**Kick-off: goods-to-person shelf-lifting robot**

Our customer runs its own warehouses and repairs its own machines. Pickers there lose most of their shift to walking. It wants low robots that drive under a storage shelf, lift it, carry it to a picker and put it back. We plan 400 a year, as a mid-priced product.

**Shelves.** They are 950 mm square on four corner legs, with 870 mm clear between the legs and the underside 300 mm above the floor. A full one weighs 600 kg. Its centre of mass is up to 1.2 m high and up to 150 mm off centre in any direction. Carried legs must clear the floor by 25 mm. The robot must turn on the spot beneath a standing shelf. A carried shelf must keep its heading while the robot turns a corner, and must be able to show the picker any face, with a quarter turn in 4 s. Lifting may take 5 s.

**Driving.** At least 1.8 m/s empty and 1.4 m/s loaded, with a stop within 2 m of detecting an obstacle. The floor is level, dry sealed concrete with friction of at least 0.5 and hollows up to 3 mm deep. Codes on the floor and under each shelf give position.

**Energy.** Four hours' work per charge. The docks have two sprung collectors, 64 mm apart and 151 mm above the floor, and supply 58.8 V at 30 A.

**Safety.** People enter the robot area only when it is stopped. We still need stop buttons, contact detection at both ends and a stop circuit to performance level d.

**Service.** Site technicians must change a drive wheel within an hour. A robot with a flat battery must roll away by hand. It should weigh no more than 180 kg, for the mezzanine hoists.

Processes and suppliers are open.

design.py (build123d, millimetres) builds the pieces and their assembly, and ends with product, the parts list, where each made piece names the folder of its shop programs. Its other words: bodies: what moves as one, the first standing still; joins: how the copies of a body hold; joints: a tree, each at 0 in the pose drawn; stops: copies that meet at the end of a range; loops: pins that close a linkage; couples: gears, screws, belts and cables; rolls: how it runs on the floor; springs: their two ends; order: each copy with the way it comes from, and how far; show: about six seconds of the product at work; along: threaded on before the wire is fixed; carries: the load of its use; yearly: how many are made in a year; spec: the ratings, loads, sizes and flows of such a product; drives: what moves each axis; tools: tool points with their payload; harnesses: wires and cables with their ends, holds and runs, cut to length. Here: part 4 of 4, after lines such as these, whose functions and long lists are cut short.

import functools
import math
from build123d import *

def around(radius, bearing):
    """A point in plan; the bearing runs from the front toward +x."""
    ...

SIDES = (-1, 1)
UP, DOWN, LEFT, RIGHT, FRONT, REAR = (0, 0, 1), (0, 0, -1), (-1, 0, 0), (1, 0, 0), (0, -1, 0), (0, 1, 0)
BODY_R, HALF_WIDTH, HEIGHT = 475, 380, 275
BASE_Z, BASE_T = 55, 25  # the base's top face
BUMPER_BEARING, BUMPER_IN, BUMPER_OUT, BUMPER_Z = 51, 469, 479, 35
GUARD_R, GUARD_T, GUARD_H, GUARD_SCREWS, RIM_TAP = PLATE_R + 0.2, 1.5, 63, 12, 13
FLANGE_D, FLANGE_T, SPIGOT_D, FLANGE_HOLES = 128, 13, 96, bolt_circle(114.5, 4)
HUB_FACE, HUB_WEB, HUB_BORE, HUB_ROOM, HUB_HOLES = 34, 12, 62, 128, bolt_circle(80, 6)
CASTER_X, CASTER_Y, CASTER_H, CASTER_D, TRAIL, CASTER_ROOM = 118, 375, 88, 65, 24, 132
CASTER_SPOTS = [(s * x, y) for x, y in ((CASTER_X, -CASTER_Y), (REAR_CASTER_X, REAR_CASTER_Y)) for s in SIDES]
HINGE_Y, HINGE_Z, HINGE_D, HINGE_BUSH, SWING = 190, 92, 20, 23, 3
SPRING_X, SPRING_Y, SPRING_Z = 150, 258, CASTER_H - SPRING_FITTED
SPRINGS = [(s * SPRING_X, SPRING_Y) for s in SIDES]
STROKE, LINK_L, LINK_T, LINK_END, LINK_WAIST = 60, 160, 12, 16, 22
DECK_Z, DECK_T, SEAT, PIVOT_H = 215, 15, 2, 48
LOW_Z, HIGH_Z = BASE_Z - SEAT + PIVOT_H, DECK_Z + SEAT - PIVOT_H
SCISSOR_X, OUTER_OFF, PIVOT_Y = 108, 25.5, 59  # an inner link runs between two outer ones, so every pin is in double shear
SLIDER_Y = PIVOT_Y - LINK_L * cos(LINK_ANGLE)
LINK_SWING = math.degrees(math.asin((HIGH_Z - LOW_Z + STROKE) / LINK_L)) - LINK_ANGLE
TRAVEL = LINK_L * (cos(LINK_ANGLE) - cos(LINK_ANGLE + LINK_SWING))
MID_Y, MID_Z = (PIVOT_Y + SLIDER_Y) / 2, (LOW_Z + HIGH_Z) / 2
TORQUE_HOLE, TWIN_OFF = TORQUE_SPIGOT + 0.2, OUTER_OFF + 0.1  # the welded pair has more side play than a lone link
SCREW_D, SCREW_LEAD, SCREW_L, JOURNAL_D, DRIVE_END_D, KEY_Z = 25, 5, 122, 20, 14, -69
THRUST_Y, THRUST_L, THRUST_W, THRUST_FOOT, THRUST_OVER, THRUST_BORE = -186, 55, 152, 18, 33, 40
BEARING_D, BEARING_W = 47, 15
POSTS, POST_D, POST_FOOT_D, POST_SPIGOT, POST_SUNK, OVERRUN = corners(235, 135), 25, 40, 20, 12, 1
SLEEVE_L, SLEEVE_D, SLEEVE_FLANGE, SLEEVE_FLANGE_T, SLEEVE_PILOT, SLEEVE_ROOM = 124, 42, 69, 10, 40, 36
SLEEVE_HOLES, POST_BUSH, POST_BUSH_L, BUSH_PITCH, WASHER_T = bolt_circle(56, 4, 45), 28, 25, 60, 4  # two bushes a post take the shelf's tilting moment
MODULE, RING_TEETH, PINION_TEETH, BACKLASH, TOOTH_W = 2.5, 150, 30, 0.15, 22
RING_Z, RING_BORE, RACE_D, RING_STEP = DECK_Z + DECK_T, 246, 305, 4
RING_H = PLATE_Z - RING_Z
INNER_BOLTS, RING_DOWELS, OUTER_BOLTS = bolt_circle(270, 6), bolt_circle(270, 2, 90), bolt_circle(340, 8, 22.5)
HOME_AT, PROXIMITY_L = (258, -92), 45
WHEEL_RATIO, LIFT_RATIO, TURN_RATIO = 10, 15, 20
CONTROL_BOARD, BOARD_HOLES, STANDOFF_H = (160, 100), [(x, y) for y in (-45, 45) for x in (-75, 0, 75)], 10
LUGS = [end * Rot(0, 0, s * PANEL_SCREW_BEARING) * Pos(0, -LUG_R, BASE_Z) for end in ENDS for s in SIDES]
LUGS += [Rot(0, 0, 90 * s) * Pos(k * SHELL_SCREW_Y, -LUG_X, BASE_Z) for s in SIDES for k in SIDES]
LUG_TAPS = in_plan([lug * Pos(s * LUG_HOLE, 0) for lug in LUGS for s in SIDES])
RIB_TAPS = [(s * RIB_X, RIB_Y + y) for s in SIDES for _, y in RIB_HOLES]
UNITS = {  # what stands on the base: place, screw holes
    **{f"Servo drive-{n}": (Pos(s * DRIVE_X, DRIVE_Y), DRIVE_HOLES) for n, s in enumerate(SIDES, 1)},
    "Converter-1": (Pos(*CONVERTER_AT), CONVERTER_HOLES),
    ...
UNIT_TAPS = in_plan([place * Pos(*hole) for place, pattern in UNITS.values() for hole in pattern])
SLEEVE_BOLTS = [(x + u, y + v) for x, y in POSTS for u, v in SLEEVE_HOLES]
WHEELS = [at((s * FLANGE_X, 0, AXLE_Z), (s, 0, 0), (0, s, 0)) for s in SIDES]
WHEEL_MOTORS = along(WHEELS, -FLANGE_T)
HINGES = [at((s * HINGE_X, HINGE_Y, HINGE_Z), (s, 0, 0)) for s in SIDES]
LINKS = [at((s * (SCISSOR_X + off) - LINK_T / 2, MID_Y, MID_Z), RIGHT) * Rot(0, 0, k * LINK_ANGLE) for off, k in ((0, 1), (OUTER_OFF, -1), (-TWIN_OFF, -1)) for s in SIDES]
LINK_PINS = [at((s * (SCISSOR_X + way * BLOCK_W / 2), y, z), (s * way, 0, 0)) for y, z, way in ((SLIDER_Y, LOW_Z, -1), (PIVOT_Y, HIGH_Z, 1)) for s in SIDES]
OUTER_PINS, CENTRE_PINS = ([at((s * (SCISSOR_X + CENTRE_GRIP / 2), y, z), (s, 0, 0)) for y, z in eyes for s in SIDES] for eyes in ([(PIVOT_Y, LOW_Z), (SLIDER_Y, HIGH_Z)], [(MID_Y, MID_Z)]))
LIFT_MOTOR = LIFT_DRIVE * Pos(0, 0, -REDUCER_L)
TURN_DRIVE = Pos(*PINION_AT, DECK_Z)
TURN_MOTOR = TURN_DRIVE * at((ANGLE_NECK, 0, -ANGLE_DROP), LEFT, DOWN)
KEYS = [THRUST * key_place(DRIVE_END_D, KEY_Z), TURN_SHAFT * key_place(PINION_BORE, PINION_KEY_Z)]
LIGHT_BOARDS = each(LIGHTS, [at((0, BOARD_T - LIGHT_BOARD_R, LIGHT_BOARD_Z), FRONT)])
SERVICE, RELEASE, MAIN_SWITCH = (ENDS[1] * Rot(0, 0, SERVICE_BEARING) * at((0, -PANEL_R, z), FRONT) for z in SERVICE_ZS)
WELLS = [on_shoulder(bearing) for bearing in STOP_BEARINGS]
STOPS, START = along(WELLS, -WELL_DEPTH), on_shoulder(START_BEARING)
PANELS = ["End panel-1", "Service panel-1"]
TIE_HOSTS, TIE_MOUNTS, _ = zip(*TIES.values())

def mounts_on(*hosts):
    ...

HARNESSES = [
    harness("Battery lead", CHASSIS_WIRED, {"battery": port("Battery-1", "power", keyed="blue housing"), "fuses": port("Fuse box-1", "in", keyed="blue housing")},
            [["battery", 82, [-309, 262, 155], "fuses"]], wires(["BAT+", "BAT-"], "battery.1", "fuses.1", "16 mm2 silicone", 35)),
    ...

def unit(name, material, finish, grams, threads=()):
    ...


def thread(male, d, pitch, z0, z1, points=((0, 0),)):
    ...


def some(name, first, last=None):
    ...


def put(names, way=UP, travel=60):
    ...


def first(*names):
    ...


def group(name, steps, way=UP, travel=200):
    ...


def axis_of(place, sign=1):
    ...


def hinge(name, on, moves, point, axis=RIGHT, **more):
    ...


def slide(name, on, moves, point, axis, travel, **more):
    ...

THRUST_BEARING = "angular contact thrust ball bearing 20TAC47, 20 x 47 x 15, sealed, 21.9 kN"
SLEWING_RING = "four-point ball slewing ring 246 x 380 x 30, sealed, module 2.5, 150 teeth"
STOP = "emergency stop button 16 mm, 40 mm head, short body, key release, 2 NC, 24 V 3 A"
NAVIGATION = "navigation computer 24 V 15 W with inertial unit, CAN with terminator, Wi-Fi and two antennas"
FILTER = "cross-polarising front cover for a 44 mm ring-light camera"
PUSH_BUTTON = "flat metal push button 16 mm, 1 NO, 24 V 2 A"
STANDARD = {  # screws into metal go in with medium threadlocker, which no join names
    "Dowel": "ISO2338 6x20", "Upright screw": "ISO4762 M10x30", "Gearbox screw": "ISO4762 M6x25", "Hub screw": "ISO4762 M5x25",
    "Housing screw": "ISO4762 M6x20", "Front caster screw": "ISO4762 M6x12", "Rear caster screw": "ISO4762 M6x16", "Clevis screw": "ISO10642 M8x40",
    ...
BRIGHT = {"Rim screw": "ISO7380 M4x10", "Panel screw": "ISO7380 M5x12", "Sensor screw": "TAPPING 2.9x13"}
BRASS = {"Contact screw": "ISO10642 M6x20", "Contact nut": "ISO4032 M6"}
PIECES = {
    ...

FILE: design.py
    "Thrust bearing inner": unit(THRUST_BEARING, "bearing steel", "ground steel", 60),
    "Thrust bearing outer": unit(THRUST_BEARING, "bearing steel", "ground steel", 75),
    "Lock nut": unit("self-locking bearing nut GUK M20 x 1, 32 x 9.6", "steel", "zinc steel", 25, thread(False, JOURNAL_D, 1, 0, 9.6)),
    "Slewing ring inner": unit(SLEWING_RING, "bearing steel", "grey steel", 5100),
    "Slewing ring gear": unit(SLEWING_RING, "bearing steel", "grey steel", 6800, thread(False, 8, 1.25, RING_H, RING_H - 18, OUTER_BOLTS)),
    "Hinge bush": unit("wrapped composite bush 20 x 23 x 21.5 with flange 30 x 1.5", "bronze", "bronze", 20),
    "Link bush": unit("wrapped composite bush 16 x 18 x 12", "bronze", "bronze", 5),
    "Guide bush": unit("wrapped composite bush 25 x 28 x 25", "bronze", "bronze", 23),
    "Thrust washer": unit("composite thrust washer 16 x 30 x 1.4", "bronze", "bronze", 5),
    "Circlip": unit("shaft circlip DIN 471 16 x 1, groove 15.2 x 1.1", "spring steel", "blackened steel", 0.756) | {"flexible": True},
    **{name: unit("shaft circlip DIN 471 20 x 1.2, groove 19 x 1.3", "spring steel", "blackened steel", 1.4) | {"flexible": True} for name in ("Hinge circlip", "Pinion circlip")},
    "Drive end key": unit("parallel key DIN6885 A 5 x 5 x 20, steel C45", "steel", "bright steel", 4),
    "Pinion key": unit("parallel key DIN6885 A 6 x 6 x 32, steel C45", "steel", "bright steel", 9),
    "Pull dowel": unit("extractable dowel pin 6 m6 x 20 with M4 thread, ISO 8735", "steel", "ground steel", 4, thread(False, 4, 0.7, 0, 8)),
    "Shell screw": unit("flanged button head screw M5 x 16", "steel", "blackened steel", 3.6, thread(True, 5, 0.8, 0, -16)),
    "Cover screw": unit("flanged button head screw M5 x 35", "steel", "blackened steel", 6, thread(True, 5, 0.8, 0, -35)),
    "Standoff": unit("male-female hexagon standoff M3 x 10 + 3.5, brass", "brass", "brass", 2, thread(True, 3, 0.5, 0, -3.5) + thread(False, 3, 0.5, STANDOFF_H, 3)),
    "Clinch nut": unit("self-clinching nut M5, shank 2.2, for a 6.4 hole", "steel", "zinc steel", 1, thread(False, 5, 0.8, -2, 2.2)),
    "Panel nut": unit("panel nut M16 x 1", "brass", "nickel", 3, thread(False, 16, 1, 0, 3)),
    "Tie mount": unit("self-adhesive cable tie mount 19 x 19", "PA6", "white plastic", 1),
    "Battery": unit("lithium-ion battery pack 50.4 V 39 Ah with BMS protection, 60 A fuse, thermistors, CAN terminator and switched, fused charge port", "steel", "#27467a paint", 13000),
    "Servo drive": unit("two-channel servo drive 60 V, 2 x 30 A, 2 x 60 A for 5 s, with CAN, safe torque off, quick stop, a brake release input for each channel, brake outputs and braking resistor", "aluminium", "aluminium", 650),
    "Safety controller": unit("two-channel safety controller 24 V 3 W, PL d: test pulses, two 8k2 edge inputs, monitored start and release inputs, instant and delayed outputs with read-back", "PA6", "yellow plastic", 150),
    "Converter": unit("DC-DC converter 36-72 V to 24 V 150 W, with output diode", "aluminium", "aluminium", 300),
    "Fuse box": unit("fuse box 80 V with minus bar: fuses 40 A slow and 5 A", "PA6", "grey plastic", 180),
    "Contactor": unit("sealed DC contactor 80 V 100 A, coil 24 V 3 W, with precharge", "PA6", "black plastic", 190),
    "Computer": unit(NAVIGATION, "aluminium", "dark grey paint", 750),
    "Antenna": unit(NAVIGATION, "ABS", "black plastic", 8),
    "Camera": unit("code-reading USB camera 5 V 2 W with lens and ring light", "aluminium", "black paint", 130),
    "Filter cap": unit(FILTER, "ABS", "black plastic", 3),
    "Light polariser": unit(FILTER, "acrylic", "clear", 1.5),
    "Lens polariser": unit(FILTER, "acrylic", "clear", 0.6),
    "Obstacle sensor": unit("infrared obstacle sensor 24 V 2 W, 2 m, eight fields chosen by three inputs, warning and stop outputs", "ABS", "#1d1d28 plastic", 140),
    "Proximity sensor": unit("inductive proximity sensor M8 x 1, 24 V, flush, sensing range 3 mm", "brass", "nickel", 18, thread(True, 8, 1, -1, -PROXIMITY_L)),
    "Switch edge": unit("safety switch edge 20 x 10, 840 long, self-adhesive, 24 V, 8k2 end resistor", "rubber EPDM", "#45464e plastic", 160),
    "Stop switch": unit(STOP, "PA6", "black plastic", 16, thread(True, 16, 1, 0, -14)),
    "Stop button": unit(STOP, "PA6", "#b81e2a plastic", 10),
    **{name: unit(PUSH_BUTTON, "stainless steel", "stainless steel", 15, thread(True, 16, 1, 0, -16)) for name in ("Start button", "Release button")},
    "Main switch": unit("key switch 16 mm, 1 NO, 60 V 1 A", "brass", "nickel", 25, thread(True, 16, 1, 0, -16)),
    "Service socket": unit("M12 panel socket, 5 pins, M16 thread, 60 V 4 A", "brass", "nickel", 20, thread(True, 16, 1, 0, -16)),
    **{name: {"bought": size} for name, size in STANDARD.items()},
    **{name: {"bought": size, "finish": "stainless steel"} for name, size in BRIGHT.items()},
    **{name: {"bought": size, "material": "brass", "finish": "brass"} for name, size in BRASS.items()},
}
PIECES["Wheel output"]["threads"] = thread(False, 5, 0.8, HUB_FACE, HUB_FACE - 16, HUB_HOLES)

HANDS = (("left", 1, -1), ("right", 2, 1))  # as seen from the front: name, copy, side
CASTER_NAMES = [f"{end} {hand} caster" for end in ("front", "rear") for hand, _, _ in HANDS]
LINK_NAMES = some("Scissor link", 4) + some("Torque link", 2)
BUSHES = {n: some("Link bush", 3 * n - 2, 3 * n) for n in range(1, len(LINKS) + 1)}
BODIES = {
    "frame": ["Base-1"],
    "deck": ["Deck-1", "Slewing ring inner-1", "Turn reducer-1", "Turn motor-1", "Turn brake-1", "Turn encoder-1", "Proximity sensor-3", "Sensor nut-5"]
    + some("Rail", 3, 4) + some("Rail screw", 7, 12) + some("Pivot block", 3, 4) + some("Upper block screw", 4) + some("Link pin", 3, 4) + some("Circlip", 3, 4)
    + some("Guide sleeve", 4) + some("Guide bush", 8) + some("Sleeve screw", len(SLEEVE_BOLTS)) + some("Ring screw", 6) + some("Dowel", 2) + some("Reducer screw", 5, 8),
    "turntable": ["Top plate-1", "Slewing ring gear-1", "Top pad-1", "Camera pane-1", "Guard ring-1", "Home target-1"] + some("Plate screw", 8) + some("Rim screw", GUARD_SCREWS),
    "pinion": ["Turn output-1", "Pinion-1", "Pinion key-1", "Pinion circlip-1"],
    "turn rotor": ["Turn rotor-1"],
    "crossbar": ["Crossbar-1", "Ball nut-1"] + some("Carriage", 2) + some("Slider fork", 2) + some("Fork screw", 8) + some("Link pin", 2) + some("Circlip", 2) + some("Crossbar screw", 4) + some("Flange screw", 6),
    "lift screw": ["Ball screw-1", "Lock nut-1", "Drive end key-1", "Lift output-1"] + some("Thrust bearing inner", 2),
    "lift rotor": ["Lift rotor-1"],
    "twin links": ["Torque tube-1"] + some("Torque link", 2) + BUSHES[5] + BUSHES[6],
}
JOINTS = [
    slide("lift", "frame", "deck", (*POSTS[0], DECK_Z - SLEEVE_L + POST_BUSH_L / 2), UP, STROKE),
    hinge("turntable", "deck", "turntable", (0, 0, RING_Z + RING_H / 2), UP),
    hinge("pinion", "deck", "pinion", TURN_DRIVE.position, UP),
    hinge("turn rotor", "deck", "turn rotor", TURN_MOTOR.position),
    slide("crossbar", "frame", "crossbar", (SCISSOR_X, SLIDER_Y, BASE_Z + 10), REAR, TRAVEL),
    hinge("lift screw", "frame", "lift screw", (0, THRUST_Y - BEARING_W, LOW_Z), REAR),
    hinge("lift rotor", "frame", "lift rotor", LIFT_MOTOR.position, REAR),
    hinge("twin links", "frame", "twin links", (SCISSOR_X - TWIN_OFF, PIVOT_Y, LOW_Z), range=[-LINK_SWING, 0]),
]
ROCKER_STOPS, ROCKER_SPRINGS = [], []
LOOPS, DRIVES, COUPLES = [], [], [
    {"follows": "pinion", "drive": "turntable", "ratio": -RING_TEETH / PINION_TEETH, "between": ["Pinion-1", "Slewing ring gear-1"]},
    {"follows": "turn rotor", "drive": "pinion", "ratio": TURN_RATIO, "between": ["Turn rotor-1", "Turn output-1"], "unit": True},
    {"follows": "lift screw", "drive": "crossbar", "ratio": -360 / SCREW_LEAD, "between": ["Ball screw-1", "Ball nut-1"], "unit": True},
    {"follows": "lift rotor", "drive": "lift screw", "ratio": LIFT_RATIO, "between": ["Lift rotor-1", "Lift output-1"], "unit": True},
]
for hand, n, s in HANDS:
    rocker, wheel, rotor, inner, outer, slider = (f"{hand} {body}" for body in ("rocker", "wheel", "wheel rotor", "inner link", "outer link", "upper slider"))
    BODIES[rocker] = [f"{piece}-{n}" for piece in ("Cross member", "Swing arm", "Caster beam", "Drive upright", "Drive plate", "Dowel keeper", "Wheel gearbox", "Wheel motor", "Wheel brake", "Wheel encoder")]
    BODIES[rocker] += [copy for piece in ("Hinge bush", "Pull dowel") for copy in some(piece, 2 * n - 1, 2 * n)] + [f"Caster plate-{2 + n}"] + mounts_on(f"Drive upright-{n}")
    BODIES[rocker] += [copy for piece in ("Rear caster screw", "Upright screw", "Gearbox screw") for copy in some(piece, 4 * n - 3, 4 * n)]
    ROCKER_STOPS += [{"joint": rocker, "at": swing, "between": [f"Swing arm-{n}", f"Stop pad-{pad}"]} for swing, pad in ((-SWING, 2 + n), (SWING, n))]
    ROCKER_SPRINGS.append({"copy": f"Spring-{n}", "from": ["frame", [*SPRINGS[n - 1], SPRING_Z]], "to": [rocker, [*SPRINGS[n - 1], CASTER_H]]})
    BODIES[wheel] = [f"Wheel output-{n}", f"Wheel hub-{n}", f"Tyre-{n}"] + some("Hub screw", 6 * n - 5, 6 * n)
    BODIES[rotor] = [f"Wheel rotor-{n}"]
    BODIES[inner] = [f"Scissor link-{n}", f"Centre pin-{n}", f"Circlip-{4 + n}"] + some("Link spacer", 2 * n - 1, 2 * n) + BUSHES[n]
    BODIES[outer] = [f"Scissor link-{2 + n}"] + BUSHES[2 + n]
    BODIES[slider] = [f"Carriage-{2 + n}", f"Slider fork-{2 + n}", f"Centre pin-{4 + n}", f"Circlip-{8 + n}"] + some("Thrust washer", 2 * n + 3, 2 * n + 4) + some("Fork screw", 4 * n + 5, 4 * n + 8)
    pair = [(outer, s * (SCISSOR_X + OUTER_OFF)), ("twin links", s * (SCISSOR_X - TWIN_OFF))]
    JOINTS += [
        hinge(rocker, "frame", rocker, HINGES[n - 1].position, range=[-SWING, SWING]),  # it leaves 0 only where the floor is uneven
        hinge(wheel, rocker, wheel, WHEELS[n - 1].position),
        hinge(rotor, rocker, rotor, WHEEL_MOTORS[n - 1].position),
        hinge(inner, "deck", inner, (s * SCISSOR_X, PIVOT_Y, HIGH_Z), range=[0, LINK_SWING]),
        hinge(outer, "frame", outer, (s * (SCISSOR_X + OUTER_OFF), PIVOT_Y, LOW_Z), range=[-LINK_SWING, 0]),
        slide(slider, "deck", slider, (s * SCISSOR_X, SLIDER_Y, DECK_Z - 10), REAR, TRAVEL),
    ]
    LOOPS += [
        {"between": [inner, "crossbar"], "at": [s * SCISSOR_X, SLIDER_Y, LOW_Z], "axis": RIGHT},
        *[{"between": [link, slider], "at": [x, SLIDER_Y, HIGH_Z], "axis": RIGHT} for link, x in pair],
        *[{"between": [inner, link], "at": [x, MID_Y, MID_Z], "axis": RIGHT} for link, x in pair],
    ]
    COUPLES.append({"follows": rotor, "drive": wheel, "ratio": WHEEL_RATIO, "between": [f"Wheel rotor-{n}", f"Wheel output-{n}"], "unit": True})
    # 2.39 N m x 10 x 0.95 at 19 A, the peak at 57 A. Empty it runs 2 m/s and stops at 2 m/s2, loaded 1.6 m/s and 1 m/s2: with 0.2 s of delay
    # that takes 1.4 and 1.6 m of the obstacle sensor's 2 m, and a friction of 0.39 and 0.35. With the load's centre 170 ahead, 0.5 stops it in 1.8 m.
    # It backs only onto its dock, at 0.1 m/s, which the switch edge's 4 mm allow
    DRIVES.append({"joint": wheel, "by": [f"Wheel motor-{n}", f"Wheel rotor-{n}"], "rated": 22.7, "peak": 68, "speed": 1465, "brake": True})
DRIVES += [  # both peaks are the servo drives' current limits, set for the ball screw and the pinion's key
    # 1.27 N m x 15 gives 20 kN at the nut; the force is the least (links at 25 degrees) and the speed the mean over the stroke
    {"joint": "lift", "by": ["Lift motor-1", "Lift rotor-1"], "rated": 8900, "peak": 11000, "speed": 20, "brake": True},
    {"joint": "turntable", "by": ["Turn motor-1", "Turn rotor-1"], "rated": 114, "peak": 240, "speed": 180, "brake": True},  # 1.27 N m x 20 x 5 x 0.9
]
for n, (name, (x, y)) in enumerate(zip(CASTER_NAMES, CASTER_SPOTS), 1):
    BODIES[name], BODIES[name + " wheels"] = [f"Caster fork-{n}"], [f"Caster wheels-{n}"]
    JOINTS += [hinge(name, "frame" if y < 0 else f"{HANDS[x > 0][0]} rocker", name, (x, y, CASTER_H - 8), UP), hinge(name + " wheels", name, name + " wheels", (x, y - TRAIL, CASTER_D / 2))]

JOINS = [
    *[[f"{a}-{n}", f"{b}-{n}", "weld"] for n in (1, 2) for a, b in (("Drive upright", "Cross member"), ("Swing arm", "Cross member"), ("Swing arm", "Caster beam"))],  # MIG fillets
    *[[link, "Torque tube-1", "weld"] for link in some("Torque link", 2)],  # 4 mm MIG fillets all round, on the outer faces
    # bought dowels, bushes and clinch nuts bring their own oversize, and are drawn as they sit
    *[[f"Pull dowel-{k + 1}", f"Drive upright-{k // 2 + 1}", "press"] for k in range(4)],
    *[[dowel, "Slewing ring inner-1", "press"] for dowel in some("Dowel", 2)],
    *[[nut, "Battery bridge-1", "press"] for nut in some("Clinch nut", 4)],  # they hold by the sheet that flows into their groove
    *[[f"Contact screw-{n}", f"Charging contact-{n}", "solder"] for n in (1, 2)],  # so the charge current needs no clamp through plastic
    *[[f"Tyre-{n}", f"Wheel hub-{n}", "overmould"] for n in (1, 2)],
    *[[f"Hinge bush-{k + 1}", f"Cross member-{k // 2 + 1}", "press"] for k in range(4)],
    *[[bush, link, "press"] for n, link in enumerate(LINK_NAMES, 1) for bush in BUSHES[n]],
    *[[f"Guide bush-{k + 1}", f"Guide sleeve-{k // 2 + 1}", "press"] for k in range(8)],
    *[[pad, "Base-1", "glue"] for pad in some("Stop pad", 4)],
    *[[edge, "Base-1", "glue"] for edge in some("Switch edge", 2)],
    *[[f"Light lens-{k + 1}", PANELS[k // 2], "glue"] for k in range(4)],
    *[[f"Cover block-{k + 1}", PANELS[k // 2], "glue"] for k in range(4)],
    *[[well, "Shell-1", "glue"] for well in some("Stop well", 2)],
    *[[f"Tie mount-{n}", host, "glue"] for n, host in enumerate(TIE_HOSTS, 1)],
    *[[clip, shaft, "snap"] for clip, shaft in zip(some("Circlip", 10) + ["Pinion circlip-1"], some("Link pin", 4) + some("Centre pin", 6) + ["Turn output-1"])],
    *[[f"Hinge circlip-{k + 1}", f"Hinge pin-{k // 2 + 1}", "snap"] for k in range(4)],
    ["Sensor bezel-1", "End panel-1", "glue"], ["Charging bezel-1", "Service panel-1", "glue"],
    ["Top pad-1", "Top plate-1", "glue"], ["Camera pane-1", "Top plate-1", "glue"], ["Camera hood-1", "Base-1", "glue"], ["Floor pane-1", "Camera hood-1", "glue"],
    ["Filter cap-1", "Camera-2", "glue"],
]


def caster(n):
    return [f"Caster plate-{n}", f"Caster fork-{n}", f"Caster wheels-{n}"]


def servo_parts(axis, case, n=1):
    return [f"{axis} {part}-{n}" for part in (case, "output", "motor", "brake", "encoder", "rotor")]


def rail_screws(n, way=UP):
    """For rail n and the next; the carriages are pushed aside to reach the middle screws."""
    names = some("Rail screw", 3 * n - 2, 3 * n + 3)
    return [put(names[::3] + names[2::3], way), {**put(names[1::3], way), "aside": {carriage: [0, 52, 0] for carriage in some("Carriage", n, n + 1)}}]

def pinned(name, clip, place, travel=55):
    return [put(name, axis_of(place), travel), put(clip, axis_of(place, -1), 8)]


def link_ends(n):
    """Pins an end of an inner link, and of the outer links beside it; at the upper ends the hand goes through the deck's openings."""
    washers = some("Thrust washer", 2 * n - 1, 2 * n)
    slipped = put(washers, REAR, 40) if n < 3 else {"put": washers, "path": [[0, -55, 0], [-SIDES[n - 3] * SCISSOR_X, 0, 0], [0, 90, 0]]}
    return [*pinned(f"Link pin-{n}", f"Circlip-{n}", LINK_PINS[n - 1], 55 if n < 3 else 97), slipped, *pinned(f"Centre pin-{2 + n}", f"Circlip-{6 + n}", OUTER_PINS[n - 1], 75)]


def bushed(n):
    return [first(f"Scissor link-{n}"), put(BUSHES[n], RIGHT, 20)]


ORDER = [
    first("Base-1"), put("Skid pad-1", DOWN, 20), put(some("Skid screw", 2), DOWN, 20), put(some("Guide post", 4) + some("Hinge clevis", 2)), put(some("Post screw", 4) + some("Clevis screw", 8), DOWN),
    put(["Camera hood-1"] + some("Stop pad", 4) + some("Base rib", 2)), put(["Floor pane-1"] + some("Rib screw", len(RIB_TAPS))), put(mounts_on("Base-1"), UP, 10),
    put(some("Spring", 2)), put(some("Spring guide", 2)),
]
for hand, n, s in HANDS:
    outside, inside = (s, 0, 0), (-s, 0, 0)
    ORDER += group(f"{hand} rocker", [
        first(f"Cross member-{n}"), put(f"Drive upright-{n}", outside), put(f"Swing arm-{n}", inside), put(f"Caster beam-{n}", REAR, 70),
        put(f"Hinge bush-{2 * n - 1}", inside, 25), put(f"Hinge bush-{2 * n}", outside, 25), put(caster(2 + n), DOWN), put(some("Rear caster screw", 4 * n - 3, 4 * n), DOWN, 20)])
    ORDER += [  # the bolt draws the spring down once the rocker is pinned
        put(f"Hinge pin-{n}", outside, 200), put(f"Hinge circlip-{2 * n - 1}", inside, 8), put(f"Hinge circlip-{2 * n}", outside, 8), put(f"Set screw-{n}"),
        put(f"Stop washer-{4 + n}"), put(f"Spring bolt-{n}", UP, 90)]
    ORDER += group(f"{hand} caster", [first(f"Caster housing-{n}"), put(caster(n), DOWN), put(some("Front caster screw", 4 * n - 3, 4 * n), DOWN, 20)])
    ORDER += group(f"{hand} drive module", [
        first(f"Drive plate-{n}"), put(servo_parts("Wheel", "gearbox", n), (-s, 0, 0), 80),
        *[{"put": [screw], "path": [[-30 * s, 0, 0], [0, round(s * y), round(z)]]} for screw, (y, z) in zip(some("Gearbox screw", 4 * n - 3, 4 * n), FLANGE_HOLES)],
        *group(f"{hand} wheel", [first(f"Wheel hub-{n}"), {"put": [f"Tyre-{n}"], "in_place": "poured"}], (s, 0, 0), 50), put(some("Hub screw", 6 * n - 5, 6 * n), (s, 0, 0))])
    ORDER += [put(some("Pull dowel", 2 * n - 1, 2 * n), outside), put(f"Dowel keeper-{n}", outside), put(some("Upright screw", 4 * n - 3, 4 * n), outside)]
ORDER += [put(some("Housing screw", 8))]
ORDER += [put(["Rail-1", "Carriage-1"]), put(["Rail-2", "Carriage-2"]), *rail_screws(1), put(some("Pivot block", 2)), put(some("Lower block screw", 4))]
ORDER += group("screw drive", [
    first("Bearing block-1"), put(["Thrust bearing inner-2", "Thrust bearing outer-2"], REAR), put(["Thrust bearing inner-1", "Thrust bearing outer-1"], REAR),
    put("Bearing cap-1", REAR), put(some("Cap screw", 4), REAR),
    *group("crossbar", [
        first("Crossbar-1"), put(["Ball screw-1", "Ball nut-1"], FRONT, 110), put(some("Flange screw", 6), FRONT), put(some("Slider fork", 2), REAR), put(some("Crossbar screw", 4), FRONT)], REAR, 100),
    put("Lock nut-1", FRONT), put("Drive end key-1", axis_of(KEYS[0]), 10), put(servo_parts("Lift", "reducer"), FRONT), put(some("Reducer screw", 4), FRONT, 25)])
ORDER += [put(some("Bearing block screw", 4) + some("Fork screw", 8))]
ORDER += group("cameras", [first("Camera mast-1"), put("Camera-1", DOWN, 20), put(some("Camera screw", 2), DOWN, 20), put("Camera-2"), put(some("Camera screw", 3, 4)),
                           put(["Filter cap-1", "Light polariser-1", "Lens polariser-1"], UP, 20)])
ORDER += [put(some("Bracket screw", 2))]
steps = [first("Torque tube-1"), put("Torque link-1", LEFT), put("Torque link-2", RIGHT), put(BUSHES[5], LEFT, 20), put(BUSHES[6], RIGHT, 20)]
for hand, n, s in HANDS:
    steps += group(f"{hand} scissor", [
        *bushed(2 + n), put(f"Centre pin-{n}", (s, 0, 0), 75), put(f"Link spacer-{2 * n}", (-s, 0, 0)), *group(f"{hand} inner link", bushed(n), (-s, 0, 0), 60),
        put(f"Link spacer-{2 * n - 1}", (-s, 0, 0))], (s, 0, 0), 30) + [put(f"Circlip-{4 + n}", (-s, 0, 0), 8)]
ORDER += group("scissors", steps) + link_ends(1) + link_ends(2)
for n in range(1, 5):
    ORDER += group(f"guide {n}", [first(f"Guide sleeve-{n}"), put(f"Guide bush-{2 * n - 1}", DOWN), put(f"Guide bush-{2 * n}", UP, 80)])
ORDER += [put(some("Stop washer", 4)), put(some("Stop screw", 4))]
ORDER += group("limit sensors", [first("Limit bracket-1"), put(some("Proximity sensor", 2), LEFT), put(some("Sensor nut", 2), LEFT), put(some("Sensor nut", 3, 4), RIGHT)])
ORDER += group("bridge", [first("Battery bridge-1"), put(some("Clinch nut", 4), DOWN, 20)])
ORDER += [
    put(some("Cable bridge", 2) + ["Deck prop-1"], UP, 100), put(some("Bracket screw", 3, 9) + some("Bridge screw", 4)),
    {"put": ["Fuse box-1"], "path": [[0, 8, 0], [0, 0, 100]]}, put(["Battery-1"] + [name for name in UNITS if name != "Fuse box-1"] + some("Electronics tray", 2)),
    put(some("Battery screw", 4) + some("Unit screw", len(UNIT_TAPS)) + some("Tray screw", 4) + some("Standoff", 6)),
    put("Control board-1"), put(["Computer-1"] + some("Antenna", 2)), put(some("Board screw", 6) + some("Computer screw", 4)),
    put(mounts_on("Bearing block-1", "Servo drive-1", *some("Drive upright", 2), *some("Cable bridge", 2)), UP, 10),
]
ORDER += group("deck", [
    first("Deck-1"), put(["Rail-3", "Carriage-3"], DOWN), put(["Rail-4", "Carriage-4"], DOWN), *rail_screws(3, DOWN),
    put(some("Slider fork", 3, 4) + some("Pivot block", 3, 4), DOWN), put(some("Fork screw", 9, 16) + some("Upper block screw", 4), DOWN),
    *group("turn drive", [first(*servo_parts("Turn", "reducer")), put("Pinion key-1", axis_of(KEYS[1]), 10)], DOWN, 60),
    put(some("Reducer screw", 5, 8), DOWN), put("Pinion-1"), put("Pinion circlip-1", UP, 8),
    *group("slewing ring", [first("Slewing ring inner-1", "Slewing ring gear-1"), put(some("Dowel", 2), DOWN)], UP, 60),
    put(some("Ring screw", 6)), put("Proximity sensor-3", DOWN), put("Sensor nut-5")])
ORDER += link_ends(3) + link_ends(4) + [put(some("Sleeve screw", len(SLEEVE_BOLTS)))]
ORDER += [put(some("Panel lug", len(LUGS)) + some("Switch edge", 2)), put(some("Lug screw", len(LUG_TAPS)))]
FITTINGS = [
    [put("Sensor bezel-1", REAR), put("Obstacle sensor-1", FRONT), put(some("Sensor screw", 2), FRONT)],
    [put("Charging bezel-1", FRONT), *[step for n in (1, 2) for step in group(f"contact {n}", [first(f"Charging contact-{n}"), put(f"Contact screw-{n}", REAR)], REAR, 60)],
     put(some("Contact nut", 2), FRONT), put(some("Contact nut", 3, 4), FRONT),
     put(["Main switch-1", "Release button-1", "Service socket-1"], axis_of(SERVICE)), put(some("Panel nut", 4, 6), axis_of(SERVICE, -1), 30)],
]
for n, (panel, fittings) in enumerate(zip(PANELS, FITTINGS), 1):
    steps = [first(panel), put(some("Cover block", 2 * n - 1, 2 * n), DOWN), *fittings]
    for k in (2 * n - 1, 2 * n):
        inward = axis_of(LIGHT_BOARDS[k - 1], -1)
        steps += [put(f"Light lens-{k}", inward), put(f"Light board-{k}", inward), put(some("Light screw", 2 * k - 1, 2 * k), inward)]
    ORDER += group(f"end panel {n}", steps + [put(mounts_on(panel), (0, 3 - 2 * n, 0), 20)], (0, 2 * n - 3, 0))
    ORDER += [put(f"Panel screw-{k}", tuple(-LUGS[k - 1].y_axis.direction)) for k in (2 * n - 1, 2 * n)] + [put(some("Cover screw", 2 * n - 1, 2 * n))]
steps = [first("Shell-1"), put("Start button-1", axis_of(START)), put("Panel nut-3", axis_of(START, -1), 30)]
for n, well in enumerate(WELLS, 1):
    steps += [put(f"Stop well-{n}", axis_of(well, -1)), put([f"Stop switch-{n}", f"Stop button-{n}"], axis_of(well)), put(f"Panel nut-{n}", axis_of(well, -1), 30)]
ORDER += group("shell", steps + [put(mounts_on("Shell-1"), LEFT, 20)], UP, 240) + [put(some("Shell screw", 2), LEFT), put(some("Shell screw", 3, 4), RIGHT)]
steps = [first("Top plate-1"), put(["Top pad-1", "Camera pane-1"]), put(["Home target-1", "Guard ring-1"], DOWN)]
steps += [put(f"Rim screw-{k + 1}", (*around(1, 360 * k / GUARD_SCREWS), 0), 20) for k in range(GUARD_SCREWS)]
ORDER += group("top plate", steps) + [put(some("Plate screw", 8))]

PAYLOAD_KG = 600
product = {
    "name": "Shelf-lifting warehouse robot",
    "yearly": 400,
    "pieces": PIECES,
    "bodies": BODIES,
    "joins": JOINS,
    "joints": JOINTS,
    "stops": ROCKER_STOPS,
    "loops": LOOPS,
    "couples": COUPLES,
    "drives": DRIVES,
    "springs": ROCKER_SPRINGS,
    "rolls": {"along": FRONT, "wheels": [[f"{hand} wheel", f"Tyre-{n}"] for hand, n, _ in HANDS] + [[name + " wheels", f"Caster wheels-{n}"] for n, name in enumerate(CASTER_NAMES, 1)]},
    "tools": [{"on": "Top pad-1", "at": [0, 0, HEIGHT], "payload_kg": PAYLOAD_KG}],
    "carries": [{"on": ["Top pad-1"], "newtons": round(9.81 * PAYLOAD_KG)}],
    "harnesses": HARNESSES,
    "order": ORDER,
    "show": [
        {"move": {"roll": 300}, "seconds": 1.2},
        {"move": {"lift": STROKE}, "seconds": 3},
        {"move": {"roll": 750, "turntable": 90}, "seconds": 3},
        {"move": {"lift": 0}, "seconds": 3},
        {"move": {"roll": 1100, "turntable": 0}, "seconds": 1.5},
    ],
    "spec": {"size": [2 * HALF_WIDTH, 2 * BUMPER_OUT, HEIGHT], "grams": 157000, "volts": 50.4},
}
